We build assembly robots in small series and sell them through dealers, who install and repair them.
They ask for a table-mounted four-axis SCARA robot arm that picks, places and presses in small parts, and runs on our existing controller.

1. Volume is 600 a year. The works cost should be about 4,000 euros, without the controller.
2. Reach is 600 mm from the base axis, vertical stroke 200 mm, payload 6 kg including the gripper. Most jobs carry 2 kg.
3. It works anywhere from 220 to 600 mm from the base axis, through 115° to each side of straight ahead, with the tool at any angle.
4. With 2 kg, the tool reaches 6 m/s across and 0.9 m/s up and down. It repeats within ±0.03 mm.
5. It presses downward with 240 N anywhere in its reach.
6. When power fails, the load stays up. After a month switched off, the arm still knows its position.
7. ISO 10218-1 applies. Hard limits must stop a runaway with full load, and a cell builder must be able to narrow the base swing.
8. Our tools clamp on a 20 h7 shank with a flat 1 mm deep and a free 14 mm bore.
9. The table has four M8 threads on a 165 mm square and two 6 mm dowels. The base, with sockets but without plugs, stays within 220 by 320 mm. Nothing rises more than 1,000 mm above the table.
10. The controller has four 200 V servo outputs and 24 V for brakes. Its cables end in a 17-pole M25 power plug and a 25-pole D-sub.
11. The tool needs 15 signal wires, two 6 mm air lines and one of 4 mm. The cable entry on the moving arm takes 100 N by hand, up or down.
12. Aim for 20 kg without cables. One person must be able to lift the arm, so 25 kg is the limit.
13. It works indoors, in dry factory air. Dealers must be able to change the cables on site without opening a joint.

## Design

**What 600 mm of reach does to the joints**

The press force loads the structure more than the payload's weight does. At full reach, 240 N tilts the base joint with 240 × 0.6 = 144 N m. I split the reach into 325 and 275 mm, so the elbow sees 66 N m. Two links of 300 mm would fold slightly closer, but would give the elbow 72.

Both joints have vertical axes, so weight asks no torque of their motors. Inertia does. Stretched, the payload counts 6 × 0.6² = 2.2 kg m². The outer arm, about 11 kg centred near 0.46 m, adds 2.3. With the inner arm I take 4.7.

For ±0.03 mm I want no backlash at J1 or J2. Belts are cheaper, but 98 N m on a 72-tooth wheel of 3 mm pitch, 34.4 mm in radius, is 2.9 kN in one belt. I use strain wave reducers with their own crossed roller bearings, which also carry the links. The ratio is 51. At J1 a 400 W motor of 1.27 N m drives a size 25 reducer. Its rated 39 N m asks 0.76 N m of the motor, and its 98 N m peak gives 98/4.7 = 21 rad/s². At J2 a 200 W motor of 0.64 N m drives a size 20 reducer: 25 N m asks 0.49. At 420 and 600°/s the motors turn at 3,570 and 5,100 rpm, within their 6,000.

The J2 motor could sit in the base and drive through a belt. At the elbow its 0.84 kg adds only 0.84 × 0.325² = 0.09 kg m², so it stands there, straight on its reducer.

**One shaft that lifts and turns**

A separate screw beside a splined shaft would need a carriage and a second set of bearings. I buy a ball screw spline instead: one hollow 20 mm shaft with a 14 mm bore and two rotating nuts. The lead is 20 mm. A lead of 10 would need 5,400 rpm at the nut for 0.9 m/s, and 7,560 at the motor with my 56:40 belt.

The J3 motor gives 0.64 × 1.4 × 2π/0.02 = 281 N before losses, so 240 N needs 85% efficiency. At 1.1 m/s it turns at 4,620 rpm. The price of this shaft is coupling: turning J4 alone screws the shaft up or down, so J3 must turn along. That adds 467 rpm, 5,090 in all.

J4 gets 12:1 from a 100 W motor: 0.32 × 12 = 3.8 N m before losses. A third strain wave reducer would cost more than belts. A single belt stage from 16 teeth needs a 192-tooth wheel, 183 mm across, in an arm 126 mm wide. Two stages, 48:16 and 72:18, fit round a short countershaft. Each motor plate and the countershaft housing slide in slots along their belt for tensioning.

A hanging mass of 7 kg puts 7 × 9.81 × 0.02/2π = 0.22 N m on each nut. If either nut is free, the shaft screws itself down, so both motors have spring brakes. They hold 1.8 and 3.8 N m at the nuts.

**Castings, shells and turned pieces**

At 600 a year, pedestal, inner arm and outer arm frame are sand castings in A356, treated to T6. Milling them from solid would turn most of each block into chips, and could not close the inner arm's box. Sand asks for draft, walls of 4 mm or more and openings for the cores. Seats and bores are milled; each arm casting has the bores of its two axes cut in one set-up, which keeps their distance. The pilots are short, so the seat faces must be milled parallel to keep the axes so.

Shoulder flange, elbow ring, nose, nut support and stop cap are turned from 6061-T6; on nose and nut support, the concentric pilots come from one chucking. Brackets are 2 mm steel sheet, laser-cut and bent. Motor plates are 5 mm steel. Cover and hood are PC-ABS mouldings, 3 mm thick. Their small round holes are drilled, which keeps slides out of the moulds and lets one hood mould serve several panel layouts.

**Stopping a runaway**

At full speed J1 carries ½ × 4.7 × 7.33², about 130 J. No polyurethane sleeve that fits under the arm takes that. The sleeve handles a knock, some 10 J. After that, the tapered neck of a 42CrMo4 post bends: 120 J over 8 mm is 15 kN on average, and I size for 20 kN at most. The neck thus protects the castings. The elbow has the same arrangement for 45 J and 6.5 kN. A bent post or pin is renewed. Two spare seats under the inner arm take further stop pins that narrow the base swing. The pins are the same piece, but these seats are 0.04 mm wider than the pin, so a cell builder slides it in by hand and draws it tight with its M6 screw from above. Two pins with their screws are to come in the box, but aren't in the model yet.

**Cables over the top**

Hollow reducers would let the cables run through the joints, but they cost more. One corrugated conduit bows from the back of the base to a hood on the outer arm. Its harness is potted into a plug at each end and clamped there, so pull and twist stop at the clamps. The hood is screwed to two steel brackets, not to the cover. The cover therefore slides up over it after three screws.

Behind the rear panel, an earth bar gathers the earth wires. That leaves 12 phases, 4 brake and lamp cores and one earth for the 17 poles. Motors, reducers, shaft, belts, bearings and connectors are bought.

**Assembly and service**

The J1 drive is built on its flange and lowered into the pedestal; the inner arm follows. The outer arm is built on a bench: elbow drive, nose with spline nut, countershaft with both roll belts, J4 motor, lift belt, screw nut, shaft. The shaft runs through its stroke before the nut support is tightened, so that the nuts settle in line. The arm is then bolted on through the elbow ring. Cover, cable set and rear panel come last. Hood, conduit and harness are changed as one set, with every joint closed.

**Against the brief**

- Cost: not costed; quotes must show before release whether 4,000 euros is kept. Belts at J4, the outside conduit and the castings serve it.
- Reach and stroke: met, 600 and 200 mm. Payload: to be tested. The brakes hold it; the reducers' tilting load must be checked against their ratings.
- Work area: met. J1 swings ±132°, and an elbow fold of 145° brings the shaft to 187 mm. Behind the column, only the controller keeps the shaft off the conduit, which a runaway could strike. This is open: a guard has to be worked out.
- Speed: up and down met, 1.1 m/s. Reaching 0.9 within the stroke takes 0.9²/0.2 = 4.05 m/s². On some 25 kg, spinning parts included, that asks about 100 N, plus 30 for weight, of the rated 240. Across, the gearing allows 7.3 m/s; whether the arm reaches 6 within its swing is to be tested, since J1's peak torque gives only about 30 rad/s² with 2 kg.
- Repeatability: to be tested.
- Press force: 240 N at 85% efficiency, to be tested.
- Power failure: met for the load, with 1.8 and 3.8 N m of braking against 0.22. J1 and J2 have no brakes and coast. The release button frees both brakes, so someone must hold the tool. Before release, relays must short all four motors' windings whenever the drives are off, even without power, so that the swing is braked and a released load sinks slowly. Both have to be measured, and so has the braking torque: no drive limits it then, and it must stay within the reducers' peaks. The relays cost extra unless our controller has them. Battery-backed encoders keep the position: a month takes 4 × 0.05 × 730 = 146 mAh, and one AA lithium cell holds about 2,400. Each of the two cells can be changed while the other holds.
- ISO 10218-1: to be assessed. The stops are to be tested, as their seats come near the castings' yield at full force. Each spare pin narrows one side to about 108°, in one step only, and its strength in a runaway is unproven. Like the stop pin it bears on 24 × 36 = 864 mm² of casting, already near yield; an M10 screw 18 mm deep would bear on only 10 × 18 = 180. The lift lands on polyurethane rings 5 mm thick, still to be tested at full speed. J4 has no hard limit, so that need is missed there. Before release it needs a trailing stop at the spline nut that still allows every tool angle; its room and strength have to be worked out. The model doesn't have the J4 stop and the shorting relays yet.
- Tool end, table and controller interfaces: met, with a 20 h7 shank, 1 mm flat and 14 mm bore; four M8 holes 165 mm apart and two 6 mm dowel holes; 17-pole M25 and 25-pole D-sub.
- Base: met, 188 by 285 mm of 220 by 320. Height: met, 807 mm as drawn and at most about 865 when the conduit's ends come closest, of 1,000.
- Tool lines: met as far as the sockets on the hood, 15 poles, two 6 mm unions and one of 4; the last run to the tool is the user's. The 100 N on the cable entry: to be tested.
- Mass: the 20 kg aim is missed by about 2 kg. With cables I estimate 23 kg, inside 25, to be weighed. The walls of pedestal and frame are near the least that sand allows, and thinning the inner arm's 5.5 mm would not save 2 kg, so I ask the buyer: is 22 kg without cables acceptable?
- Dry air and cable change: met, but a new cable set brings its own sockets, which cuts all four encoders off from the battery, so every axis must be zeroed again. The frame's floor has open vents, so the arm must stay out of spray.

The slim shaft is the weakest spot. With both joints at full speed, 6 kg pulls outward at 105 m/s², or 630 N. Fully lowered, the shaft overhangs 266 mm and springs aside at least 3 mm at its tip, and more with a long gripper. Heavy loads must travel with the shaft raised, or slower. The speed that shaft and spline nut bear at each load and height has to be worked out and set in the controller before release.

design.py (build123d, millimetres) builds the pieces and their assembly, and ends with product, the parts list, where each made piece names the folder of its shop programs. Its other words: bodies: what moves as one, the first standing still; joins: how the copies of a body hold; joints: a tree, each at 0 in the pose drawn; stops: copies that meet at the end of a range; couples: gears, screws, belts and cables; cables: drawn only; order: each copy with the way it comes from, and how far; show: about six seconds of the product at work; stands: false if it is held, hung or bolted down; mounted: what a wall, door or bench holds; slings: cloth or cord fast to two bodies; carries: the load of its use; yearly: how many are made in a year; spec: the ratings, loads, sizes and flows of such a product; drives: what moves each axis; tools: tool points with their payload; unit: two parts of one bought reducer or screw. Part 1 of 4:

FILE: design.py
"""Four-axis SCARA robot: 600 mm reach, 200 mm stroke, 6 kg payload.

Heights are above the table. Links, shells and brackets are built on their joint's axis at these
heights, x along the link; turned and bought pieces stand on their own seating face.
"""
import math
from functools import cache

from build123d import *


# ---- Axes
INNER_LENGTH, OUTER_LENGTH, STROKE, LEAD = 325, 275, 200, 20
J1_POSE, J2_POSE = -56, 98  # from straight ahead (-y), and from the stretched arm
J1_RANGE, J2_RANGE, J4_RANGE = 132, 145, 360
J1_OVERRUN, J2_OVERRUN, Z_OVERRUN = 2, 1, 3  # from the controller's limit to the buffer: degrees at J1 and J2, mm at J3
GEAR_RATIO = 51  # a 50:1 strain wave gear with its flexspline held

# ---- Materials
CAST = "aluminium A356"  # the foundry treats it to T6 before it is machined: it yields at 165 MPa or more
TURNED, LID_SHEET, SHELL = "aluminium 6061-T6", "aluminium 5052-H32", "PC-ABS"
STEEL_SHEET, PLATE_STEEL, SHAFT_STEEL, FREE_CUTTING, STAINLESS = "steel DC01", "mild steel S235", "steel C45", "free-cutting steel 11SMnPb30", "stainless steel 303"
TOUGH_STEEL = "alloy steel 42CrMo4"  # quenched and tempered bar, which bends before it breaks

# ---- Threads and fits
PITCH = {3: 0.5, 4: 0.7, 5: 0.8, 6: 1, 8: 1.25, 10: 1.5}
TAP_DRILL = {3: 2.5, 4: 3.3, 5: 4.2, 6: 5, 8: 6.8, 10: 8.5}
CLEAR = {3: 3.4, 4: 4.5, 5: 5.5, 6: 6.6, 8: 9}
DRILL_POINT = 140
TAP_DEPTH = dict(flange=16, panel=9.5, gear_25=9.5, cap=7, rail=9, support=10, nose=8.5, nut=7.5, stay=7.5, motor=8.5, rim=8, spindle=8, stop=32)
PILOT_PLAY = 0.04  # taken off every spigot
LEAD_IN = 0.5
EDGE_BREAK = 0.4  # on the castings' cut edges that a hand meets
SINK_D = 6.8  # countersink for ISO 10642 M3
SHEET, BEND_R = 2, 2
WASHER_T, SPRING_WASHER_T = 0.8, 0.9
CLINCH_HOLE, CLINCH_D = {4: 5.4, 5: 6.4}, {4: 7.9, 5: 8.7}

# ---- Bought drives
SERVO_60 = dict(square=60, flange=7, pilot=50, pilot_h=3, pcd=70, screw=5, holes=4, shaft=14, shaft_l=30, encoder=24)  # IEC 60072 frame 60
SERVO_40 = dict(square=40, flange=5, pilot=30, pilot_h=2.5, pcd=46, screw=4, holes=2, shaft=8, shaft_l=25, encoder=21)  # frame 40
SERVO_L, BRAKE_L = dict(J1=88, J2=54, J3=54, J4=50), 26
PLUG = (18, 11, 12)
KEYS, KEY_L, KEY_AT = {14: (5, 3), 8: (2, 1.2)}, 20, 17  # DIN 6885 A, by the shaft: width, depth in the shaft
FLAT_DEPTH = 0.5
GEAR_25 = dict(od=110, pcd=102, screw=4, ring=22, length=34, spline=85, spline_h=10, out_pcd=77, teeth_d=63.5, race=90, seal=88, out_seal=66)
GEAR_20 = dict(od=90, pcd=84, screw=3, ring=20, length=30.5, spline=70, spline_h=8.5, out_pcd=62, teeth_d=51, race=73, seal=76, out_seal=53)
GEAR_SCREWS, OUTPUT_SCREWS, SEAL_CORD = 12, 16, 1.5
MOTOR_WEB, MOTOR_SEAL = 13, 53  # from a motor's face to its reducer's seat; bore of the O-ring on that face
SEAL_GROOVE = (2, 1.15)
END_WASHER_D, END_WASHER_T, CAM_WEB = 20, 3, 3
NUT_D, NUT_PILOT, NUT_FLANGE, NUT_FLANGE_T, NUT_PCD, NUT_SCREWS = 43.5, 56, 72, 6, 64, 6  # ball screw spline 2020
SPLINE_NUT_L, SCREW_NUT_L, SPLINE_NUT_PCD, SCREW_NUT_PCD, PULLEY_SCREWS = 63, 49, 36, 31, 4

# ---- Pedestal
CAST_DRAFT, CAST_FILLET, STOCK = 1, 4, 3
FOOT_W, FOOT_FRONT, FOOT_REAR, FOOT_T, FOOT_R = 188, -76, 120, 12, 10
FOOT_HOLES = [(x, y) for x in (-82.5, 82.5) for y in (-60, 105)]
FOOT_SPOT_D, FOOT_SPOT_Z = 18, 10.5
FOOT_DOWELS = [(-82.5, 80), (82.5, 80)]
RECESS_W, RECESS_Y, RECESS_H, RECESS_R = 122, -62, 14, 9
FACET_OUT, FACET_ANGLE, FACET_W = 8, 30, 90  # the column slopes back into the recess
COLUMN_R, COLUMN_WALL, COVE_R = 68, 4.5, 4
HEAD_R, HEAD_LOW, HEAD_TOP, HEAD_BORE = 73, 198, 217, 100
HEAD_COVE = (11, 16)  # high, radius: the head blends into the column
HEAD_ROOM = (57, 203, 212)  # the core under the head: radius, and the heights between which it narrows
BOX_ROOF = (1.6, 2.8)  # the cast roof stands so far over its spot faces, at the sides and at the parting
BOX_END, BOX_TOP, BOX_CEILING, BOX_FLOOR, BOX_BACK, SUMP = 186, 196, 190, 8, 14, (92, 105)
FLOOR_LID_W, FLOOR_LID_SINK, FLOOR_LID_SCREWS = 114, 2.5, [(x, y) for x in (-52, 52) for y in (0, SUMP[1])]
HATCH_W, HATCH_LOW, HATCH_TOP, HATCH_R = 104, 22, 184, 5
PANEL_SCREWS = [(x, z) for x in (-58.5, 58.5) for z in (28, 103, 178)]
GLAND_Y, GLAND_HOLE, GLAND_SPOT = 138, 50.5, 70
DOWEL_D, DOWEL_L, DOWEL_SEAT, DOWEL_TIGHT = 6, 16, 9, 0.03
OUTPUT_DOWEL_D, OUTPUT_DOWEL_L, OUTPUT_DOWEL_PROUD = 3, 14, 4  # clocks each reducer's output to the inner arm
POST_BOSS_D, POST_WEB = 37, 6  # the stop posts' bosses run out into the side walls, and a web of their whole depth joins them

# ---- Stops of J1 and J2. A polyurethane sleeve takes a knock and springs back. A runaway with payload at full speed, 130 and 45 J, goes on to bend the tapered neck
# of a stop post or of the elbow's pin, which is then renewed with its sleeve. The neck limits the force, so that castings, screws and the other pin stay whole:
STOP_R, PIN_TIGHT, BUFFER_PLAY = 97, 0.04, 0.1
PIN_D, PIN_L, PIN_TIP, PIN_SCREW = 15, 14, 5, (6, 65)  # the tip under the shoulder's pin is the end of the screw that holds it
PIN_FOOT_D, PIN_SEAT, PIN_BOSS_D, PIN_SINK_D, PIN_BORE = 24, 36, 36, 11, (16, 32)
POST_D, POST_SEAT, POST_BORE, POST_COLLAR, POST_WELL_D, POST_FLOOR, POST_TOP = 24, 54, (16, 40), (27, 2), 28, 175, 233
POST_NECK = dict(root=18, waist=11, fillet=3, knob=24, band=7)
POST_BUFFER_D, POST_SPOT = 36, 38
SPARE_ANGLE, SPARE_SEAT_D = 26, PIN_FOOT_D + PIN_TIGHT + PILOT_PLAY  # for two more of the shoulder's pins, which slide in by hand and narrow J1's swing
ELBOW_STOP_R, ELBOW_BUFFER_D, ELBOW_BUFFER_L, STOP_HEAD_D, STOP_SEAT, STOP_PAD_D = 90, 24, 10.5, 13, 288.5, 17
ELBOW_PIN_D, ELBOW_PIN_SEAT, ELBOW_PIN_HEAD, ELBOW_WELL_D, ELBOW_BOSS, ELBOW_BOSS_TOP = 18, 26, (21, 1.5), 20, (36, 25), 350
ELBOW_NECK = dict(root=10.5, waist=6.5, fillet=2, knob=14, band=2.5)

# ---- Zeros. With J1 and J2 at zero, a pin passes through the inner arm into the shoulder flange's dowel hole, another into the frame.
# A gauge that is pinned under the frame meets the shaft's flat for J4 and its tip for J3.
ZERO_D, ZERO_DEPTH, ZERO_BOSS_D, ELBOW_ZERO_R, GAUGE_X = 6, 10, 14, 60, 210

# ---- Shoulder flange
FLANGE_D, FLANGE_T, FLANGE_SPIGOT, FLANGE_RECESS = 144, 18, 5, 3
FLANGE_PCD, FLANGE_SCREWS, FLANGE_SINK_D, FLANGE_SINK, MOTOR_ROOM = 128, 8, 11, 7, 88
J1_SEAT = HEAD_TOP + FLANGE_T - FLANGE_RECESS
J1_OUT = J1_SEAT + GEAR_25["length"]

# ---- Inner arm
ARM_LOW, ARM_PARTING, ARM_TOP, ARM_BOSS, ARM_RAMP = 236, 269, 288, 295, (56, 112)
ARM_R1, ARM_R2, ARM_DRAFT, ARM_EDGE = 67.5, 43, 1.5, 2
ARM_STEP = 1  # the lower half stands out at the elbow; the step runs out halfway along
ARM_WALL, ARM_SKIN, ARM_BOSS_D, LID_BOSS = 5.5, 5.5, 18, (10, 3)
ARM_WINDOWS = [(152, 44), (236, 34)]  # core prints: x, diameter
GEAR_ROOM, PILOT_DEPTH, J1_WEB, J1_SINK_D, GREASE_DEPTH = 114, 5, 17, 88, 1.5
CAP_D, CAP_PCD, CAP_SCREWS, CAP_SEAT, CAP_GAP = 110, 99, 4, 292.5, 0.3
LID_X, LID_R = 150, 38
LID_SCREWS = [(x, y) for x in (134, 196, 268) for y in (-27, 27)]
PAD_D, PAD_TOP, ELBOW_WEB, ELBOW_ROOM, ELBOW_PILOT = 83, 291, 10, 70, 40

# ---- Elbow ring
RING_D, RING_T, RING_FLOOR, RING_SPIGOT = 84, 9, 5, 4
J2_OUT = PAD_TOP + RING_FLOOR
J2_SEAT = J2_OUT + GEAR_20["length"]

# ---- Cover
RIM, REAR_R, FRONT_R, WALL = 303, 72, 63, 3
SKIRT_DRAFT, FLANK_DRAFT, WAVE_STEP, WAVE_RAMP, WAVE_FADE, SHOULDER = 2.5, 1.2, 3, 4, (305, 330), 10
CROWN = [(-75, 526), (-15, 529), (44, 525), (95, 513), (143, 498), (190, 479), (235, 457), (280, 433), (305, 412), (340, 379)]  # x, height
WAVE = [(-75, 379), (-13, 383), (35, 387), (86, 392), (135, 395), (181, 395), (204, 393), (225, 388), (246, 380), (267, 371), (288, 365), (305, 363), (340, 363)]
TOWER_TOP, TOWER_R, TOWER_DRAFT, TOWER_MOUTH, TOWER_BLEND = 561, 28, 2.8, 43, 6
RIM_SCREW_Z, RIM_SCREW_ANGLES, RIM_PAD_IN, RIM_PAD_SPAN = 311, (158, 202), 3.75, 60
TOP_SCREW_X, TOP_SCREW_Z, TOP_WELL_D, WELL_DRAFT = 226, 457, 9.5, 2  # sunk behind the tower
GATE_X, GATE_POCKET_W, GATE_POCKET_H = 92, 8, 0.8  # the gate's vestige lies in a pocket of the rim, clear of the frame's lip

# ---- Panel hood and what it carries
GLAND_X, HOOD_R, HOOD_END, HOOD_TOP, HOOD_KNEE, HOOD_SLOPE, HOOD_DRAFT = 31, 34, 212, 535, 96, 19, 1
HOOD_CORNER, HOOD_EDGE, HOOD_PAD, PAD_DRAFT = 7, 2, 14, 0.6
PLINTH_H, PLINTH_OUT, HOOD_FOOT, HOOD_GAP = 3.3, 2.5, 2, 0.6  # the hood's foot stands in the cover's opening, so that the cover lifts off over it
PLINTH_RAMP = (2.3, 3)  # wide, high: it leads the cover down round the foot
HOOD_SCREWS = [(118, 515), (172.5, 496.5)]
LAMP_AT, BUTTON_AT, USER_AT = (80, 15), (111, -14), (170, 0)
HOOD_AIR = [(6, (141, -15)), (6, (141, 15)), (4, (113, 15))]  # tube, place
LAMP_D, BUTTON_D, UNION_D, PANEL_PLAY = 12, 16, {4: 10, 6: 12}, 0.2
DSUB = {15: 33.3, 25: 47}  # IEC 60807-3 shells A and B: distance of the two screws
DSUB_CUT_H, DSUB_LAND, DSUB_SLANT, DSUB_BACK, DSUB_HOLE = 11.4, 4.5, 10, 11, 3.2  # cut-outs 28.8 and 42.5 long, for mounting from behind
DSUB_SEAT = (46, 16)  # there the hood is as thin as a sheet panel

# ---- Outer arm frame
FRAME_LOW, LIP_OUT, FRAME_IN, FRAME_WALL, FRAME_FLOOR = 300, 0.8, 4.5, 4, 305.5
BAND_IN, BAND_H = 3.9, 13  # the milled band that centres the cover
DECK, DECK_END, DOME_D, DOME_H, DOME_ROOM = J2_SEAT + MOTOR_WEB, 36, 108, 2.5, 94
RAIL, RAIL_FROM, RAIL_TO, RAIL_RAKE, BOW, SUPPORT_SEAT, BOSS_D, BOSS_DRAFT = 380, 26, 228, 25, 352, 374, 12, 1.5
NOSE_PAD_D, FLOOR_PAD, FLOOR_RIB = 112, 313, (6, 311)
VENT_X, VENT_W, VENT_L = [132 + 11 * k for k in range(7)], 5, 44
SUPPORT_PCD, SUPPORT_ANGLES = 90, (-96, -45, 6, 57, 108, 186)  # the last post stands inside the loops of both belts
SUPPORT_POST_W, SUPPORT_POST_R, SUPPORT_POST_IN = 14, (35, 52), 11  # the shaft's bore cuts a land across the whole width of each post

# ---- Nose, screw nut support, shaft
NOSE_D, NOSE_BAND, NOSE_CONE_D, NOSE_CONE, NECK_D, NOSE_L = 113, 13, 66, 23.5, 57, 42
QUILL_BORE, SPIGOT, NOSE_SEAT_DEPTH, NOSE_ROOM, NOSE_FLOOR, SHAFT_HOLE = 80, 3, 20, 47, 8, 22
NOSE_PCD, NOSE_ANGLES, NOSE_FLANGE = 102, (-14, 14, 90, 166, 194, 270), 5
SCALLOP_R, SCALLOP_AT, NOTCH_W = 28, 69, 18
SUPPORT_D, SUPPORT_T, SUPPORT_SPIGOT = 102, 8, 7
SHAFT_D, SHAFT_BORE, SHAFT_TIP, SHAFT_L, SHAFT_FLAT = 20, 14, 201, 435, (13, 26)  # tool end 20 h7
TRACK_D, TRACK_DEPTH, TRACK_FROM = 3, 1.1, 59  # the tracks run out at the top end, so that the nuts go on and carry over the whole stroke
COLLAR_D, COLLAR_T, COLLAR_SLIT, COLLAR_SCREW_AT, COLLAR_SEAT, COLLAR_SINK_D = 40, 14, 1.5, 14.5, 5, 8
SNAP_WIRE, SNAP_AT, SNAP_GAP, SNAP_PLAY, SNAP_SEAT = 2, 3, 4, 0.1, 4.4  # DIN 7993 A20 holds the top collar on, hooped by its recess
CUSHION_D, CUSHION_BORE, CUSHION_T, CUSHION_ROOM = 36, 24, 5, 42  # the collar passes into the cushion's pocket
STOP_CAP_BASE, STOP_CAP_D, STOP_CAP_BORE, STOP_CAP_ROOF, STOP_CAP_PILOT = 8, 54, 45, 4, 4.5
SPLINE_NUT_LOW = FRAME_LOW - NOSE_L + NOSE_FLOOR + 1
STOP_CAP_LOW = SUPPORT_SEAT + SUPPORT_T + NUT_FLANGE_T
STOP_CAP_TOP = SHAFT_TIP + SHAFT_L - COLLAR_T - STROKE - Z_OVERRUN - CUSHION_T
SCREW_NUT_TOP = STOP_CAP_TOP - STOP_CAP_ROOF - 1

# ---- Belt drives: 3GT, 3 mm pitch
BELT_PITCH, BELT_BACK, BELT_LAND = 3, 0.8, 0.38
TOOTH_H, TOOTH_CREST_R, TOOTH_FLANK_R, TOOTH_FLANK_AT, TOOTH_ROOT_R = 1.14, 0.85, 1.52, 0.61, 0.25  # the 3GT form
LIFT_BELT = dict(wheels=(56, 40), teeth=181, width=10, z=360, heading=173, travel=4)  # from the shaft to the J3 motor
LONG_BELT = dict(wheels=(72, 18), teeth=120, width=15, z=337, heading=195, travel=4)  # from the shaft to the countershaft, which stands outside the lift belt
SHORT_BELT = dict(wheels=(48, 16), teeth=76, width=10, z=320.5, heading=185, travel=8)  # from the wheel right under its pinion to the J4 motor
PULLEY_FLANGE_T, PULLEY_PLAY, PULLEY_HUB_L = 1.5, 1, 7.5
ROLL_PULLEY = dict(teeth=LONG_BELT["wheels"][0], recess=4, web=9, rim=8, room=54, pcd=SPLINE_NUT_PCD)
LIFT_PULLEY = dict(teeth=LIFT_BELT["wheels"][0], recess=12, web=7, rim=0, pcd=SCREW_NUT_PCD)
PLATE_T, PLATE_R, EYE_D = 5, 4, 5  # each plate slides along its belt, and is drawn to tension by a force gauge hooked in its eye
LIFT_PLATE = [(33, -62), (49, -62), (49, -9), (122, -9), (122, 62), (33, 62)]
LIFT_PLATE_SCREWS, LIFT_EYE = [(41, -55.5), (114, 55.5), (41, 55.5)], (41, 38)
ROLL_PLATE = [(56, -54), (129, -54), (146, -40), (146, -22), (129, -14), (116, -14), (104, -15.5), (56, -15.5)]
ROLL_PLATE_SCREWS, ROLL_EYE, ROLL_SEAT = [(67, -22), (67, -46), (135, -31)], (62, -34), 335
HOUSING_PLATE = [(150, -59), (203, -59), (203, 59), (164, 59), (150, -13)]
HOUSING_SCREWS, HOUSING_EYE = [(195, -53), (173, 53), (195, 53)], (157, -47)
HOUSING_T, HOUSING_BOSS, HOUSING_LOW, HOUSING_LIP = 8, 30, 348, 19
BEARING_BORE, BEARING_D, BEARING_W, BEARING_LOW, BEARING_TOP = 10, 22, 6, 350, 384  # 6900
CLIP_GROOVE_D, CLIP_GROOVE_W, CLIP_T = 23, 1.1, 1  # DIN 472
JOURNAL_TIGHT, SHOULDER_D, SPINDLE_D, CLAMP_GAP, WHEEL_WASHER = 0.01, 13, 8, 0.5, (12, 4.3, 1)

# ---- Brackets, rear panel and boards
MAST_X, MAST_FOOT, MAST_SCREWS, MAST_TOE, MAST_ARCH = 208, (30, 56), [(220, -51), (220, 51)], 227, (10, 391)
EAR_Y, EAR_ROOT = 31, (416, 461)
EAR = [(203, 461), (203, 493), (110, 525), (96, 516), (-12, 516), (-34, 490), (-34, 472), (-26, 472), (-8, 496), (118, 496), (186, 416)]
TAIL_Z, TAIL_END, TAIL_SCREW_Y, DRIVER_HOLE = (472, 490), 10, 18, 10
TAB_W, TAB_END, TAB_ROOT, TAB_GAP = 16, 232, (430, 446), 0.1
STAY_X, STAY_W, STAY_TOE, STAY_SCREWS, STAY_ARM, STAY_END, STAY_EARTH = -34, 38, -53, [(-45.5, -12), (-45.5, 12)], (496, 516), 40, (-6, 460)
CLIP_D, CLIP_LIFT, CLIP_SCREW, CLIP_FOOT = 30, 17.3, 24, 1.6
PANEL_W, PANEL_LOW, PANEL_TOP = 128, 12, 194
TIE_Z, TIE_H, TIE_FOOT, TIE_TOE, TIE_SCREWS, TIE_SPOT, TIE_EARTH = 171.5, 18, (30, 50), 103, [(-40, 110), (40, 110)], 9, -28
POWER_AT, POWER_D, ENCODER_AT, BASE_USER_AT = (-32, 94), 25, (20, 88), (26, 108)
BASE_AIR = [(6, (-42, 148)), (6, (-24, 148)), (4, (26, 148))]
BAR_AT, BAR_SIZE, BAR_FOOT, BAR_SPAN, BAR_WAYS, BAR_PITCH, BAR_HOLE = (-19, 125), (62, 9, 6), (8, 8), 54, 7, 6.5, 3.2  # the earth bar
BOARD_T, BOARD_HOLE, STANDOFF_D, STANDOFF_L = 1.6, 3.2, 4.2, 8
CELL_Y, HOLDER_HOLE, HOLDER_RIVET = (-13.5, 4.5), 2.6, (23.2, -6)  # AA holders
PLUG_H, BATTERY_PLUGS = 7, [(x, 19) for x in (-15, 0, 15, 30)]
BRAKE_PLUGS = dict(harness=(10, 9), J3=(10, -9), J4=(0, -9), button=(-10, 9), lamp=(-10, -9))
BATTERY_BOARD, BATTERY_BOARD_Z, BRAKE_BOARD, BRAKE_BOARD_Z, BOARD_MARGIN = (96, 48), 50, (48, 40), 436, 4

# ---- Conduit
CONDUIT_D, CONDUIT_ROOT, CONDUIT_WALL, CONDUIT_PITCH = 54.5, 50, 1.2, 5.6
BOW_TOP, BOW_R = 780, 200  # the crown of the bow, and its radius on the hood's side
GLAND_THREAD, GLAND_REACH, GLAND_D, GLAND_H, GLAND_BORE, GLAND_SOCKET, GLAND_RIBS = 50, 14, 68, 39, 42, 12, 24  # M50 x 1.5

# ---- Harness. At each end its lines are potted into a polyurethane plug; the clip squeezes the plug's waist and lies between its two collars.
SLEEVE_WALL, CLIP_W, CLIP_SQUEEZE, POT_L, POT_COLLAR_D = 1.5, 12, 0.6, 20, 34
OUTER_LINES = {"air 2": 6, "air 1": 6, "air 3": 4, "brakes": 4, "J3 encoder": 5, "earth": 3, "J2 encoder": 5, "J4 power": 6, "J4 encoder": 5}
INNER_LINES = {"J2 power": 6, "J3 power": 6, "user": 6}
OUTER_LAY, INNER_LAY, BASE_LAY = (20, 290), (7.2, 110), 40  # circle and first angle of each ring of lines; the turn of the plug in the base
MOTOR_CABLE_D, ENCODER_CABLE_D, BRAKE_LEAD_D, CORE_D, CORE_BREAKOUT = 6, 5, 3, 2, 16
STRAP, TIE_RUN, TIE_LIFT, TIE_PAD_D, TIE_HOLE, TIE_BARB, TIE_TAB_W = (3.6, 1.2), 2, 4, 10, 4.8, 0.5, 14  # push-mount cable ties
TIES = {  # the lines in each tie; where it stands on the stay (y, z) or on the right hood bracket (x, z), the slope of its bundle and the turn of its lines
    "J2": (("J2 encoder", "J2 power"), (-12, 440), -135, 300),
    "J4": (("J4 power", "J4 encoder"), (31, 450), -70, 100),
    "loom": (("air 1", "user", "J3 brake", "J4 brake", "air 2", "brakes"), (106, 464), 15, 260),
    "board": (("J3 brake", "J4 brake", "brakes", "lamp", "button"), (155, 461), -40, 70)}

UP = (Align.CENTER, Align.CENTER, Align.MIN)
FLIP = Location((0, 0, 0), (180, 0, 0))
CENTRE = [(0, 0)]


def tan(degrees):
    return math.tan(math.radians(degrees))


def polar(r, degrees, at=(0, 0)):
    return at[0] + r * math.cos(math.radians(degrees)), at[1] + r * math.sin(math.radians(degrees))


def circle_of(pcd, count, start=0, at=(0, 0)):
    return [polar(pcd / 2, start + 360 * k / count, at) for k in range(count)]


def standing(points, z):
    return [Location((x, y, z)) for x, y in points]


def hanging(points, z):
    return [Location((x, y, z)) * FLIP for x, y in points]


def meeting(r, d1, d2):
    """The angle between two round stops on one circle when they touch."""
    return 2 * math.degrees(math.asin((d1 + d2) / 4 / r))


def pitch_r(teeth):
    return teeth * BELT_PITCH / (2 * math.pi)


def belt_span(belt):
    """The distance of the axes at which the belt is taut, and the slant of its runs."""
    r1, r2 = map(pitch_r, belt["wheels"])
    span = belt["teeth"] * BELT_PITCH / 2
    for _ in range(20):
        slant = math.asin((r1 - r2) / span)
        span = (belt["teeth"] * BELT_PITCH - r1 * (math.pi + 2 * slant) - r2 * (math.pi - 2 * slant)) / (2 * math.cos(slant))
    return span, slant


def servo_holes(frame, at=(0, 0)):
    return circle_of(frame["pcd"], frame["holes"], 45, at)


ELBOW_AT, QUILL_AT = (INNER_LENGTH, 0), (OUTER_LENGTH, 0)
POSTS = [polar(STOP_R, -90 + side * (J1_RANGE + J1_OVERRUN + meeting(STOP_R, POST_BUFFER_D, PIN_D))) for side in (1, -1)]
ELBOW_STOPS = [polar(ELBOW_STOP_R, side * (J2_RANGE + J2_OVERRUN + meeting(ELBOW_STOP_R, STOP_HEAD_D, ELBOW_BUFFER_D)), ELBOW_AT) for side in (1, -1)]
PIN_AT, ELBOW_PIN_AT, POST_LOW, PIN_SCREW_SEAT = (STOP_R, 0), (ELBOW_STOP_R, 0), POST_FLOOR - POST_SEAT, ARM_LOW - PIN_L - PIN_TIP + PIN_SCREW[1]
FLANGE_HOLES, FLANGE_DOWEL = circle_of(FLANGE_PCD, FLANGE_SCREWS, 22.5), polar(FLANGE_PCD / 2, -90)
SPARE_STOPS = [polar(STOP_R, side * SPARE_ANGLE) for side in (1, -1)]
ARM_ZEROS, FRAME_ZERO, GAUGE_AT = [(FLANGE_PCD / 2, 0), (INNER_LENGTH - ELBOW_ZERO_R, 0)], (-ELBOW_ZERO_R, 0), (GAUGE_X, 0)
NOSE_HOLES = [polar(NOSE_PCD / 2, a) for a in NOSE_ANGLES]
SUPPORT_HOLES = [polar(SUPPORT_PCD / 2, a) for a in SUPPORT_ANGLES]
NUT_HOLES = circle_of(NUT_PCD, NUT_SCREWS, 30)
LIFT_MOTOR_AT = polar(belt_span(LIFT_BELT)[0], LIFT_BELT["heading"], QUILL_AT)
COUNTER_AT = polar(belt_span(LONG_BELT)[0], LONG_BELT["heading"], QUILL_AT)
ROLL_MOTOR_AT = polar(belt_span(SHORT_BELT)[0], SHORT_BELT["heading"], COUNTER_AT)
RAIL_SCREWS = LIFT_PLATE_SCREWS + HOUSING_SCREWS + MAST_SCREWS


def at_quill(points):
    return [(OUTER_LENGTH + x, y) for x, y in points]


# ---- Features that many pieces share; each works on the part that is being built


def disc(d, low, high, points=CENTRE, mode=Mode.ADD):
    with Locations(*standing(points, low)):
        Cylinder(d / 2, high - low, align=UP, mode=mode)


def bore(d, low, high, points=CENTRE):
    disc(d, low, high, points, Mode.SUBTRACT)


def spun(profile):
    """A solid of revolution from (radius, height) corners."""
    return Solid.revolve(Face(Wire.make_polygon([(r, 0, z) for r, z in profile])), 360, Axis.Z)


def turned(profile, places=(Location(),), mode=Mode.ADD):
    with Locations(*places):
        add(spun(profile), mode=mode)


def drilled(d, depth, places):
    turned([(0, 1), (d / 2, 1), (d / 2, -depth), (0, -depth)], places, Mode.SUBTRACT)


def drill_depth(m, depth):
    return depth + 2.5 * PITCH[m]


def tapped(m, depth, places):
    """Blind tapped holes along -z of each place, with the drill's run-out and point."""
    core, deep = TAP_DRILL[m] / 2, drill_depth(m, depth)
    turned([(0, 0), (m / 2, 0), (m / 2, -depth), (core, -depth), (core, -deep), (0, -deep - core / tan(DRILL_POINT / 2))], places, Mode.SUBTRACT)


def lead_in(d, places, size=LEAD_IN):
    turned([(0, 0), (d / 2 + size, 0), (d / 2 - 1, -size - 1), (0, -size - 1)], places, Mode.SUBTRACT)


def underside(shape):
    return shape.faces().filter_by(Plane.XY).sort_by(Axis.Z)[0]


def countersunk(points, top):
    turned([(0, 0), (SINK_D / 2, 0), (CLEAR[3] / 2, (CLEAR[3] - SINK_D) / 2), (CLEAR[3] / 2, -top), (0, -top)], standing(points, top), Mode.SUBTRACT)


def boss(d, low, high, draft, points=CENTRE):
    """Cast bosses, d across at the top."""
    turned([(0, low), (d / 2 + abs(high - low) * tan(draft), low), (d / 2, high), (0, high)], standing(points, 0))


def rounded(corners, radius, plane=Plane.XY):
    with BuildSketch(plane) as outline:
        Polygon(*corners, align=None)
        if radius:
            fillet(outline.vertices(), radius)
    return outline.sketch


def slab(corners, low, high, plane=Plane.XY, radius=0, mode=Mode.ADD):
    """A polygon on the plane, from low to high along its normal."""
    extrude(rounded(corners, radius, plane.offset(low)), amount=high - low, dir=plane.z_dir, mode=mode)


def box(x0, x1, y0, y1):
    return [(x0, y0), (x1, y0), (x1, y1), (x0, y1)]


def seal_groove(inner, low):
    turned(box(inner / 2, inner / 2 + SEAL_GROOVE[0], low, low + SEAL_GROOVE[1]), mode=Mode.SUBTRACT)


def hexagon(across):
    return circle_of(across / math.cos(math.pi / 6), 6)


def folded(plane, width):
    """A square bend of sheet about the plane's normal, from its x axis on."""
    with BuildSketch(plane) as sector:
        Circle(BEND_R + SHEET)
        Circle(BEND_R, mode=Mode.SUBTRACT)
        Rectangle(10, 10, align=Align.MIN, mode=Mode.INTERSECT)
    extrude(sector.sketch, amount=width, dir=plane.z_dir)


def curve(table, x):
    """The height at x of a smooth curve through the table."""
    k = max(0, min(len(table) - 2, sum(x > row[0] for row in table) - 1))
    near = [(table[max(i - 1, 0)], table[min(i + 1, len(table) - 1)]) for i in (k, k + 1)]
    p, q = [(b[1] - a[1]) / (b[0] - a[0]) for a, b in near]
    (x0, a), (x1, b) = table[k], table[k + 1]
    t, h = (x - x0) / (x1 - x0), x1 - x0
    return (1 + 2 * t) * (1 - t) ** 2 * a + t * (1 - t) ** 2 * h * p + t * t * (3 - 2 * t) * b + t * t * (t - 1) * h * q


# ---- Base


def pedestal_body(stock=0):
    """The casting's outside; the pattern draws along x, so foot and box fall away to each side."""
    half, fall, flare, cove = FOOT_W / 2, FOOT_W / 2 * tan(CAST_DRAFT), COLUMN_R + COVE_R, HEAD_LOW - HEAD_COVE[0]
    with BuildPart() as body:
        with BuildSketch(Plane.XY.offset(-stock)) as foot:
            Polygon((-half, FOOT_FRONT), (0, FOOT_FRONT - fall), (half, FOOT_FRONT), (half, FOOT_REAR), (0, FOOT_REAR + fall), (-half, FOOT_REAR), align=None)
            fillet([v for v in foot.vertices() if abs(v.X) > 1], FOOT_R)
        extrude(amount=2 * FOOT_T)
        slab([(-half, -stock), (half, -stock), (half, FOOT_T), (0, FOOT_T + fall), (-half, FOOT_T)], -200, 200, Plane.XZ, mode=Mode.INTERSECT)
        with BuildSketch(Plane.XZ) as column:
            with BuildLine():
                Polyline((COLUMN_R, FOOT_T + 2 * COVE_R), (COLUMN_R, BOX_CEILING), (0, BOX_CEILING), (0, 2), (flare, 2), (flare, FOOT_T))
                RadiusArc((flare, FOOT_T), (COLUMN_R, FOOT_T + 2 * COVE_R), 2.6 * COVE_R)
            make_face()
        revolve(column.sketch, Axis((0, 0, 0), (0, 0, -1)), 180)
        extrude(column.sketch + mirror(column.sketch, Plane.YZ, mode=Mode.PRIVATE), amount=FOOT_REAR - 5, dir=(0, 1, 0))
        with BuildSketch(Plane.XZ) as section:
            Polygon((-COLUMN_R, -stock), (COLUMN_R, -stock), (COLUMN_R, BOX_TOP + BOX_ROOF[0]), (0, BOX_TOP + BOX_ROOF[1]), (-COLUMN_R, BOX_TOP + BOX_ROOF[0]), align=None)
            fillet(section.vertices().group_by(Axis.Y)[1], 2)
        extrude(amount=BOX_END + stock, dir=(0, 1, 0))
        with BuildSketch(Plane.XZ) as head:
            with BuildLine():
                Polyline((HEAD_R, HEAD_LOW), (HEAD_R, HEAD_TOP + stock), (0, HEAD_TOP + stock), (0, cove), (COLUMN_R - 0.1, cove))
                RadiusArc((COLUMN_R - 0.1, cove), (HEAD_R, HEAD_LOW), HEAD_COVE[1])
            make_face()
        revolve(head.sketch, Axis.Z)
    return body.part


def pedestal_room(reach):
    """The core: the room inside, and its three mouths carried out by reach."""
    r, neck = COLUMN_R - COLUMN_WALL, HEAD_BORE / 2 - STOCK
    with BuildPart() as room:
        with BuildSketch(Plane.XY.offset(BOX_FLOOR)):
            with BuildLine():
                FilletPolyline((r, 0), (r, BOX_END - BOX_BACK), (-r, BOX_END - BOX_BACK), (-r, 0), radius=1.5 * CAST_FILLET)
                ThreePointArc((-r, 0), (0, -r), (r, 0))
            make_face()
        extrude(amount=BOX_CEILING - BOX_FLOOR)
        fillet(room.edges().group_by(Axis.Z)[0] + room.edges().group_by(Axis.Z)[-1], CAST_FILLET)
        back = RECESS_Y + COLUMN_WALL + 1  # the wall steps in behind the foot's recess
        slab([(-COLUMN_R, 0), (back, 0), (back, RECESS_H + 3), (-COLUMN_R, RECESS_H + 18)], -COLUMN_R, COLUMN_R, Plane.YZ, mode=Mode.SUBTRACT)
        post_x, post_y = POSTS[0]
        with BuildSketch(Plane.XY.offset(POST_LOW)) as bridge:
            for x, y in POSTS:
                SlotCenterPoint((2 * x, y), (x, y), POST_BOSS_D)
            with Locations((0, post_y)):
                Rectangle(2 * post_x, POST_WEB)
            fillet(bridge.vertices().filter_by_position(Axis.X, 1 - post_x, post_x - 1), 2 * CAST_FILLET)
        extrude(amount=BOX_TOP - POST_LOW, mode=Mode.SUBTRACT)
        wide, low, high = HEAD_ROOM
        turned([(0, BOX_CEILING - 10), (wide, BOX_CEILING - 10), (wide, low), (neck, high), (neck, HEAD_TOP + reach), (0, HEAD_TOP + reach)])
        with BuildSketch(Plane.XY.offset(-reach)):
            SlotCenterPoint((0, SUMP[1] / 2), (0, 0), SUMP[0])
        extrude(amount=reach + 2 * BOX_FLOOR)
        slab(box(-HATCH_W / 2, HATCH_W / 2, HATCH_LOW, HATCH_TOP), -BOX_END - reach, 2 * BOX_BACK - BOX_END, Plane.XZ, HATCH_R)
    return room.part


def on_rear(x, z, out=0):
    """A place on the pedestal's rear face that looks backward."""
    return Location((x, BOX_END + out, z), (-90, 0, 0))


def floor_lid_outline(grow):
    with BuildSketch() as outline:
        SlotCenterPoint((0, SUMP[1] / 2), (0, 0), FLOOR_LID_W + 2 * grow)
    return outline.sketch


FACET_TOP = FOOT_T + FACET_OUT / tan(FACET_ANGLE)
FOOT_DOWEL_TOP = FOOT_T + (FOOT_W / 2 - FOOT_DOWELS[1][0] + DOWEL_D) * tan(CAST_DRAFT)
FOOT_MOUTHS = [(CLEAR[8], standing(FOOT_HOLES, FOOT_SPOT_Z)), (DOWEL_D, standing(FOOT_DOWELS, FOOT_DOWEL_TOP))]  # countersunk


def pedestal_shell():
    """The hollow pedestal with its recesses, while its edges are still square."""
    with BuildPart() as shell:
        add(pedestal_body())
        add(pedestal_room(1), mode=Mode.SUBTRACT)
        slab(box(-RECESS_W / 2, RECESS_W / 2, 2 * FOOT_FRONT, RECESS_Y), -1, RECESS_H, radius=RECESS_R, mode=Mode.SUBTRACT)
        slab([(RECESS_Y, FOOT_T), (RECESS_Y - FACET_OUT, FACET_TOP), (RECESS_Y - 2 * FACET_OUT, FOOT_T)], -FACET_W / 2, FACET_W / 2, Plane.YZ, mode=Mode.SUBTRACT)
        extrude(floor_lid_outline(CAP_GAP), amount=FLOOR_LID_SINK, mode=Mode.SUBTRACT)
    return shell.part


def panel_seat(pedestal):
    return pedestal.faces().filter_by(Plane.XZ).sort_by(Axis.Y)[-1]


def make_pedestal():
    with BuildPart() as pedestal:
        add(pedestal_shell())
        head = pedestal.faces().sort_by(Axis.Z)[-1]
        chamfer(underside(pedestal).edges() + panel_seat(pedestal).edges() + head.outer_wire().edges(), EDGE_BREAK)
        bore(3, 0, BOX_FLOOR + 1, FLOOR_LID_SCREWS)
        bore(CLEAR[8], -1, 2 * FOOT_T, FOOT_HOLES)
        bore(FOOT_SPOT_D, FOOT_SPOT_Z, 2 * FOOT_T, FOOT_HOLES)
        bore(DOWEL_D, -1, 2 * FOOT_T, FOOT_DOWELS)
        for d, places in FOOT_MOUTHS:
            lead_in(d, places)
        bore(HEAD_BORE, HEAD_LOW, HEAD_TOP)
        lead_in(HEAD_BORE, standing(CENTRE, HEAD_TOP))
        tapped(6, TAP_DEPTH["flange"], standing(FLANGE_HOLES, HEAD_TOP))
        bore(DOWEL_D - DOWEL_TIGHT, HEAD_TOP - DOWEL_SEAT - 1, HEAD_TOP, [FLANGE_DOWEL])
        bore(GLAND_SPOT, BOX_TOP, HEAD_TOP, [(0, GLAND_Y)])
        bore(GLAND_HOLE, BOX_CEILING - 1, BOX_TOP, [(0, GLAND_Y)])
        bore(TIE_SPOT, BOX_TOP, HEAD_TOP, TIE_SCREWS)
        bore(CLEAR[4], BOX_CEILING, BOX_TOP, TIE_SCREWS)
        bore(POST_SPOT, BOX_TOP, HEAD_TOP, POSTS)
        bore(POST_WELL_D, POST_FLOOR, BOX_TOP, POSTS)
        bore(POST_D, POST_LOW, POST_FLOOR, POSTS)
        tapped(4, TAP_DEPTH["panel"], [on_rear(x, z) for x, z in PANEL_SCREWS])
    return pedestal.part


def make_floor_lid():
    with BuildPart() as lid:
        extrude(floor_lid_outline(0), amount=SHEET)
        countersunk(FLOOR_LID_SCREWS, SHEET)
    return lid.part


def broken(profile, *corners, size=LEAD_IN):
    """The profile with the corners of these numbers chamfered."""
    out = []
    for k, p in enumerate(profile):
        cut = lambda q: tuple(a + (b - a) * size / math.dist(p, q) for a, b in zip(p, q))
        out += [cut(profile[k - 1]), cut(profile[(k + 1) % len(profile)])] if k in corners else [p]
    return out


def spigot_r(d):
    return (d - PILOT_PLAY) / 2


FLANGE_SEAT = FLANGE_T - FLANGE_RECESS
FLANGE_PROFILE = broken([
    (MOTOR_ROOM / 2, -FLANGE_SPIGOT), (spigot_r(HEAD_BORE), -FLANGE_SPIGOT), (spigot_r(HEAD_BORE), 0), (FLANGE_D / 2, 0), (FLANGE_D / 2, FLANGE_T),
    (GEAR_25["od"] / 2, FLANGE_T), (GEAR_25["od"] / 2, FLANGE_SEAT), (SERVO_60["pilot"] / 2, FLANGE_SEAT),
    (SERVO_60["pilot"] / 2, FLANGE_SEAT - MOTOR_WEB), (MOTOR_ROOM / 2, FLANGE_SEAT - MOTOR_WEB)], 0, 1, 3, 4, 5, 8)


def make_shoulder_flange():
    with BuildPart() as flange:
        turned(FLANGE_PROFILE)
        bore(CLEAR[6], 0, FLANGE_T, FLANGE_HOLES)
        bore(FLANGE_SINK_D, FLANGE_T - FLANGE_SINK, FLANGE_T, FLANGE_HOLES)
        bore(DOWEL_D + PILOT_PLAY, 0, FLANGE_T, [FLANGE_DOWEL])
        tapped(5, TAP_DEPTH["motor"], hanging(servo_holes(SERVO_60), FLANGE_SEAT - MOTOR_WEB))  # blind, to keep the grease in
        seal_groove(MOTOR_SEAL, FLANGE_SEAT - MOTOR_WEB)
        tapped(4, TAP_DEPTH["gear_25"], standing(circle_of(GEAR_25["pcd"], GEAR_SCREWS), FLANGE_SEAT))
    return flange.part


def neck_corners(neck, low, top):
    """A neck that tapers, so that it bends all along its length, and the knob at its end that takes the blow."""
    root, waist, knob, band = neck["root"] / 2, neck["waist"] / 2, neck["knob"] / 2, top - neck["band"]
    return [(root, low), (waist, band - knob + waist), (knob, band), (knob, top), (0, top)]


def necked_section(profile, neck):
    with BuildSketch(Plane.XZ) as section:
        Polygon(*profile, align=None)
        fillet([v for v in section.vertices() if round(2 * v.X, 2) in (neck["root"], neck["waist"])], neck["fillet"])
    return section.sketch


def tight_r(d):
    return (d + PIN_TIGHT) / 2


POST_ROOT, ELBOW_ROOT = POST_SEAT + POST_COLLAR[1], ELBOW_PIN_HEAD[1] + ELBOW_PIN_SEAT
ELBOW_PIN_TOP, ELBOW_PIN_LOW = ELBOW_BOSS_TOP + ELBOW_PIN_HEAD[1], FRAME_LOW - ELBOW_BUFFER_L
POST_PROFILE = broken([
    (0, POST_BORE[1]), (POST_BORE[0] / 2, POST_BORE[1]), (POST_BORE[0] / 2, 0), (tight_r(POST_D), 0), (tight_r(POST_D), POST_SEAT), (POST_COLLAR[0] / 2, POST_SEAT),
    (POST_COLLAR[0] / 2, POST_ROOT), *neck_corners(POST_NECK, POST_ROOT, POST_TOP - POST_LOW)], 3, 10)
ELBOW_PIN_PROFILE = broken([
    (0, 0), (ELBOW_PIN_HEAD[0] / 2, 0), (ELBOW_PIN_HEAD[0] / 2, ELBOW_PIN_HEAD[1]), (tight_r(ELBOW_PIN_D), ELBOW_PIN_HEAD[1]), (tight_r(ELBOW_PIN_D), ELBOW_ROOT),
    *neck_corners(ELBOW_NECK, ELBOW_ROOT, ELBOW_PIN_TOP - ELBOW_PIN_LOW)], 1, 4, 8)
SHOULDER_PIN_PROFILE = broken([
    (PIN_SCREW[0] / 2, PIN_BORE[1]), (PIN_BORE[0] / 2, PIN_BORE[1]), (PIN_BORE[0] / 2, 0), (tight_r(PIN_FOOT_D), 0), (tight_r(PIN_FOOT_D), PIN_SEAT), (PIN_D / 2, PIN_SEAT),
    (PIN_D / 2, PIN_SEAT + PIN_L), (PIN_SCREW[0] / 2, PIN_SEAT + PIN_L)], 3, 6)
END_WASHER_PROFILE = broken([(CLEAR[5] / 2, 0), (END_WASHER_D / 2, 0), (END_WASHER_D / 2, END_WASHER_T), (CLEAR[5] / 2, END_WASHER_T)], 2)


def make_stop_post():
    with BuildPart() as post:
        revolve(necked_section(POST_PROFILE, POST_NECK), Axis.Z)
    return post.part


def make_shoulder_pin():
    with BuildPart() as pin:
        turned(SHOULDER_PIN_PROFILE)
    return pin.part


def make_elbow_pin():
    """It is pressed in from above and hangs by its head."""
    with BuildPart() as pin:
        revolve(necked_section(ELBOW_PIN_PROFILE, ELBOW_NECK), Axis.Z)
    return pin.part


def make_end_washer():
    with BuildPart() as washer:
        turned(END_WASHER_PROFILE)
    return washer.part


# ---- Inner arm


def arm_plan(inset, z, step=0):
    r1, r2 = ARM_R1 - inset - step, ARM_R2 - inset + step
    a = math.degrees(math.acos((r1 - r2) / INNER_LENGTH))
    with BuildSketch(Plane.XY.offset(z)) as outline:
        with BuildLine():
            ThreePointArc(polar(r1, a), (-r1, 0), polar(r1, -a))
            Line(polar(r1, -a), polar(r2, -a, ELBOW_AT))
            ThreePointArc(polar(r2, -a, ELBOW_AT), (INNER_LENGTH + r2, 0), polar(r2, a, ELBOW_AT))
            Line(polar(r2, a, ELBOW_AT), polar(r1, a))
        make_face()
    return outline.sketch.face()


def arm_body(stock=0):
    with BuildPart() as body:
        for reach in (ARM_BOSS + 1 - ARM_PARTING, ARM_LOW - stock - ARM_PARTING):
            extrude(arm_plan(0, ARM_PARTING), amount=reach, taper=ARM_DRAFT)
        with BuildSketch(Plane.XZ) as ramp:
            Polygon((-80, ARM_BOSS), (ARM_RAMP[0], ARM_BOSS), (ARM_RAMP[1], ARM_TOP), (400, ARM_TOP), (400, 320), (-80, 320), align=None)
            fillet(ramp.vertices().filter_by_position(Axis.X, *ARM_RAMP), 20)
        extrude(amount=100, both=True, mode=Mode.SUBTRACT)
        top = body.faces().filter_by(lambda f: f.normal_at().Z > 0.9)
        fillet([e for f in top for e in f.edges() if sum(e in g.edges() for g in top) == 1], ARM_EDGE)
        boss(PAD_D - 2 * stock * tan(ARM_DRAFT), ARM_TOP - 2 * ARM_EDGE, PAD_TOP + stock, ARM_DRAFT, [ELBOW_AT])
        boss(STOP_PAD_D - 2 * stock * tan(ARM_DRAFT), ARM_TOP - ARM_EDGE, STOP_SEAT + stock, ARM_DRAFT, ELBOW_STOPS)
        extrude(arm_plan(0, ARM_PARTING, ARM_STEP), amount=ARM_LOW - stock - ARM_PARTING, taper=ARM_DRAFT)
    return body.part


def arm_room(reach):
    """The core between the two joints, and its prints carried out by reach."""
    low, high = ARM_LOW + ARM_SKIN, ARM_TOP - ARM_SKIN
    with BuildPart() as room:
        with BuildSketch(Plane.XY.offset(low)) as outline:
            add(arm_plan(ARM_WALL + 0.5, 0))
            Circle(GEAR_ROOM / 2 + ARM_WALL, mode=Mode.SUBTRACT)
            with Locations(ELBOW_AT):
                Circle(ELBOW_ROOM / 2 + ARM_WALL, mode=Mode.SUBTRACT)
            fillet(outline.vertices(), 1.5 * CAST_FILLET)
        extrude(amount=high - low)
        fillet(room.edges().group_by(Axis.Z)[0] + room.edges().group_by(Axis.Z)[-1], CAST_FILLET)
        with BuildSketch(Plane.XY.offset(low - 1)):  # the pillars of the stop screws and spare pins tie both skins and run out into the walls
            for d, stops in ((ARM_BOSS_D, ELBOW_STOPS), (PIN_BOSS_D, SPARE_STOPS)):
                for x, y in stops:
                    SlotCenterPoint((x, 2 * y), (x, y), d)
        extrude(amount=high - low + 2, mode=Mode.SUBTRACT)
        bore(PIN_BOSS_D, low - 1, high + 1, [PIN_AT])
        bore(ZERO_BOSS_D, low - 1, high + 1, ARM_ZEROS[:1])
        bore(LID_BOSS[0], low - 1, low + LID_BOSS[1], LID_SCREWS)
        for x, d in ARM_WINDOWS:
            turned([(0, low + 1), (d / 2, low + 1), (d / 2 - (low + 1 - ARM_LOW + reach) * tan(2), ARM_LOW - reach), (0, ARM_LOW - reach)], standing([(x, 0)], 0))
    return room.part

def lid_outline(grow, z):
    with BuildSketch(Plane.XY.offset(z)) as outline:
        SlotCenterPoint(((LID_X + INNER_LENGTH) / 2, 0), ELBOW_AT, 2 * (LID_R + grow))
    return outline.sketch


J1_OUT_HOLES, J2_OUT_HOLES = circle_of(GEAR_25["out_pcd"], OUTPUT_SCREWS), circle_of(GEAR_20["out_pcd"], OUTPUT_SCREWS)
ELBOW_HOLES, CAP_HOLES = circle_of(GEAR_20["out_pcd"], OUTPUT_SCREWS, 0, ELBOW_AT), circle_of(CAP_PCD, CAP_SCREWS, 45)
J1_DOWEL, J2_DOWEL = (polar(gear["out_pcd"] / 2, 180 / OUTPUT_SCREWS) for gear in (GEAR_25, GEAR_20))
ELBOW_DOWEL = (INNER_LENGTH + J2_DOWEL[0], -J2_DOWEL[1])  # this reducer hangs upside down
J1_DOWEL_SEAT = OUTPUT_DOWEL_L - OUTPUT_DOWEL_PROUD
J2_DOWEL_SEAT = J1_DOWEL_SEAT - RING_FLOOR
J1_GREASE_D, J2_GREASE_D = GEAR_25["out_seal"] - 6, GEAR_20["out_seal"] - 5


def make_inner_arm():
    with BuildPart() as arm:
        add(arm_body())
        add(arm_room(1), mode=Mode.SUBTRACT)
        bore(GEAR_ROOM, ARM_LOW, J1_OUT - PILOT_DEPTH)
        bore(GEAR_25["spline"], ARM_LOW, J1_OUT)
        lead_in(GEAR_25["spline"], hanging(CENTRE, J1_OUT - PILOT_DEPTH))
        bore(J1_GREASE_D, J1_OUT, J1_OUT + GREASE_DEPTH)
        bore(J1_SINK_D, J1_OUT + J1_WEB, ARM_BOSS)
        bore(CAP_D + 2 * CAP_GAP, CAP_SEAT, ARM_BOSS + 1)
        lead_in(CAP_D + 2 * CAP_GAP, standing(CENTRE, ARM_BOSS), EDGE_BREAK)
        bore(CLEAR[4], J1_OUT, ARM_BOSS, J1_OUT_HOLES)
        tapped(3, TAP_DEPTH["cap"], standing(CAP_HOLES, CAP_SEAT))
        bore(ELBOW_ROOM, ARM_LOW, PAD_TOP - ELBOW_WEB, [ELBOW_AT])
        bore(ELBOW_PILOT, ARM_LOW, PAD_TOP, [ELBOW_AT])
        lead_in(ELBOW_PILOT, standing([ELBOW_AT], PAD_TOP))
        bore(CLEAR[3], PAD_TOP - ELBOW_WEB, PAD_TOP, ELBOW_HOLES)
        extrude(lid_outline(CAP_GAP, ARM_LOW), amount=SHEET, mode=Mode.SUBTRACT)
        chamfer(underside(arm).edges(), EDGE_BREAK)
        bore(3, ARM_LOW, ARM_LOW + ARM_SKIN + LID_BOSS[1], LID_SCREWS)
        bore(PIN_FOOT_D, ARM_LOW, ARM_LOW + PIN_SEAT, [PIN_AT])
        bore(SPARE_SEAT_D, ARM_LOW, ARM_LOW + PIN_SEAT, SPARE_STOPS)
        lead_in(PIN_FOOT_D, hanging([PIN_AT, *SPARE_STOPS], ARM_LOW))
        bore(CLEAR[PIN_SCREW[0]], ARM_LOW, ARM_BOSS, [PIN_AT, *SPARE_STOPS])
        bore(PIN_SINK_D, PIN_SCREW_SEAT, ARM_BOSS, [PIN_AT, *SPARE_STOPS])
        bore(ZERO_D, ARM_LOW, ARM_BOSS, ARM_ZEROS)
        bore(OUTPUT_DOWEL_D - DOWEL_TIGHT, J1_OUT, J1_OUT + J1_DOWEL_SEAT + 1, [J1_DOWEL])
        bore(OUTPUT_DOWEL_D - DOWEL_TIGHT, PAD_TOP - J2_DOWEL_SEAT - 1, PAD_TOP, [ELBOW_DOWEL])
        tapped(8, TAP_DEPTH["stop"], standing(ELBOW_STOPS, STOP_SEAT))
    return arm.part


def make_shoulder_cap():
    with BuildPart() as cap:
        disc(CAP_D, 0, SHEET)
        countersunk(CAP_HOLES, SHEET)
    return cap.part


def make_arm_lid():
    with BuildPart() as lid:
        extrude(lid_outline(0, 0), amount=SHEET)
        countersunk(LID_SCREWS, SHEET)
    return lid.part


RING_PROFILE = broken([
    (0, -RING_SPIGOT), (spigot_r(ELBOW_PILOT), -RING_SPIGOT), (spigot_r(ELBOW_PILOT), 0), (RING_D / 2, 0), (RING_D / 2, RING_T), (GEAR_20["spline"] / 2, RING_T),
    (GEAR_20["spline"] / 2, RING_FLOOR), (J2_GREASE_D / 2, RING_FLOOR), (J2_GREASE_D / 2, RING_FLOOR - GREASE_DEPTH), (0, RING_FLOOR - GREASE_DEPTH)], 1, 3, 4, 5)
RING_DOWEL = (J2_DOWEL[0], -J2_DOWEL[1])


def make_elbow_ring():
    with BuildPart() as ring:
        turned(RING_PROFILE)
        bore(CLEAR[3], 0, RING_FLOOR, J2_OUT_HOLES)
        bore(OUTPUT_DOWEL_D + PILOT_PLAY, 0, RING_FLOOR, [RING_DOWEL])
    return ring.part


# ---- Cover and hood

SIDE_R = (OUTER_LENGTH**2 + REAR_R**2 - FRONT_R**2) / (2 * (REAR_R - FRONT_R))  # each side is one arc that touches both round ends
SIDE_ANGLE = math.degrees(math.acos(OUTER_LENGTH / (SIDE_R - FRONT_R)))


def half_width(x):
    return REAR_R - SIDE_R + math.sqrt(SIDE_R**2 - x**2)


def plan_corners(inset):
    """The outer arm's plan, anticlockwise: each corner with the radius of the arc that leaves it."""
    x, y = polar(FRONT_R - inset, SIDE_ANGLE, QUILL_AT)
    return [((0, inset - REAR_R), SIDE_R - inset), ((x, -y), FRONT_R - inset), ((x, y), SIDE_R - inset), ((0, REAR_R - inset), REAR_R - inset)]


def plan(inset, z):
    corners = plan_corners(inset)
    with BuildSketch(Plane.XY.offset(z)) as outline:
        with BuildLine():
            for (a, r), (b, _) in zip(corners, corners[1:] + corners[:1]):
                RadiusArc(a, b, -r)
        make_face()
    return outline.sketch.face()


def stations():
    """Places along one half of the rim from tail to nose, each with the outward direction there."""
    rear = [(polar(REAR_R, a), a) for a in range(180, 90, -15)]
    side = [(polar(SIDE_R, a, (0, REAR_R - SIDE_R)), a) for a in (90 + (SIDE_ANGLE - 90) * k / 15 for k in range(15))]
    front = [(polar(FRONT_R, a, QUILL_AT), a) for a in (SIDE_ANGLE * k / 7 for k in range(7, -1, -1))]
    return [(Vector(*p, 0), Vector(*polar(1, a), 0)) for p, a in rear + side + front]


def crown(x, wall):
    return curve(CROWN, x) - wall * math.hypot(1, curve(CROWN, x + 0.5) - curve(CROWN, x - 0.5))


def flank(place, out, wall):
    """The shell's section at one station: rim, foot and top of the wave, then five points round the shoulder."""
    at = lambda inset, z: place - out * (inset + wall) + Vector(0, 0, z)
    fade = min(max((WAVE_FADE[1] - place.X) / (WAVE_FADE[1] - WAVE_FADE[0]), 0), 1)
    low = curve(WAVE, place.X) - WAVE_RAMP / 2 - wall / 3
    skirt = (low - RIM) * tan(SKIRT_DRAFT)
    step = skirt + WAVE_RAMP * tan(SKIRT_DRAFT) + WAVE_STEP * fade * fade * (3 - 2 * fade)
    side = lambda z: at(step + (z - low - WAVE_RAMP) * tan(FLANK_DRAFT), z)
    corner = side(low)
    for _ in range(5):
        corner = side(crown(corner.X, wall))
    reach = SHOULDER - 0.7 * wall
    start, end = side(corner.Z - reach), corner - out * reach
    end = Vector(end.X, end.Y, crown(end.X, wall))
    shoulder = [start * (1 - t) ** 2 + corner * 2 * t * (1 - t) + end * t * t for t in (0, 0.25, 0.5, 0.75, 1)]
    return [at(0, RIM), at(skirt, low), side(low + WAVE_RAMP), *shoulder]


@cache
def cover_body(wall):
    """The cover's solid form without its tower, or with wall, the room in it."""
    rim = stations()
    runs = [0]
    for (a, _), (b, _) in zip(rim, rim[1:]):
        runs.append(runs[-1] + (b - a).length)
    runs = [run / runs[-1] for run in runs]
    faces, levels = [], list(zip(*(flank(place, out, wall) for place, out in rim)))
    halves = []
    for side in (1, -1):
        lines = []
        for level in levels:
            points = [Vector(p.X, side * p.Y, p.Z) for p in level]
            ways = [Vector(0, side * level[1].Y / runs[1], 0), Vector(0, -side * level[-2].Y / (runs[-1] - runs[-2]), 0)]
            lines.append(Edge.make_spline(points, ways, parameters=runs, scale=False))
        faces += [Face.make_surface_from_curves(a, b) for a, b in zip(lines[:3], lines[1:4])]
        faces += Shell.make_loft([Wire([line]) for line in lines[3:]]).faces()
        halves.append(lines)
    faces += [Face.make_surface_from_curves(halves[0][-1], halves[1][-1]), Face(Wire([halves[0][0], halves[1][0]]))]
    return Solid(Shell(faces)).fix()


def under_crown(lift):
    """All that lies below the cover's crown, raised by lift."""
    line = [(x, curve(CROWN, x) + lift) for x in range(-60, 261, 40)]
    with BuildPart() as below:
        with BuildSketch(Plane.XZ.offset(-3 * HOOD_R)):
            with BuildLine():
                Spline(*line)
                Polyline(line[-1], (line[-1][0], RAIL), (line[0][0], RAIL), line[0])
            make_face()
        extrude(amount=6 * HOOD_R, dir=(0, -1, 0))
    return below.part


def hood_prism(inset):
    """The hood's outline, drawn down with draft from above its top."""
    sections = []
    for z in (HOOD_TOP - 100, HOOD_TOP + 10):
        r = HOOD_R - inset + (HOOD_TOP - z) * tan(HOOD_DRAFT)
        end, corner = HOOD_END + r - HOOD_R, HOOD_CORNER + r - HOOD_R
        with BuildSketch(Plane.XY.offset(z)) as outline:
            with BuildLine():
                FilletPolyline((GLAND_X, -r), (end, -r), (end, r), (GLAND_X, r), radius=corner)
                ThreePointArc((GLAND_X, r), (GLAND_X - r, 0), (GLAND_X, -r))
            make_face()
        sections.append(outline.sketch.face().outer_wire())
    return Solid.make_loft(sections, ruled=True)


def tower(wall, top):
    r = lambda z: TOWER_R - wall + (TOWER_TOP - z) * tan(TOWER_DRAFT)
    return spun([(0, RAIL), (r(RAIL), RAIL), (r(top), top), (0, top)]).moved(Location((*QUILL_AT, 0)))


def blended(wall, top):
    with BuildPart() as form:
        add(cover_body(wall))
        add(tower(wall, top))
        foot = [e for e in form.edges() if e.geom_type == GeomType.BSPLINE and all(math.dist(tuple(e @ t)[:2], QUILL_AT) < TOWER_R + 10 for t in (0, 0.3, 0.7))]
        fillet(foot, TOWER_BLEND + wall)
    return form.part


TOP_SCREW = Location((TOP_SCREW_X, 0, TOP_SCREW_Z))


def top_well(wall):
    """The well for the top screw's head, or with wall, its boss."""
    r, high = TOP_WELL_D / 2 + wall, 15
    turned([(0, -wall), (r, -wall), (r + high * tan(WELL_DRAFT), high), (0, high)], [TOP_SCREW], Mode.SUBTRACT)


@cache
def cover_outside():
    with BuildPart() as form:
        add(blended(0, TOWER_TOP))
        fillet(form.edges().group_by(Axis.Z)[-1], 1.5)
        top_well(0)
    return form.part
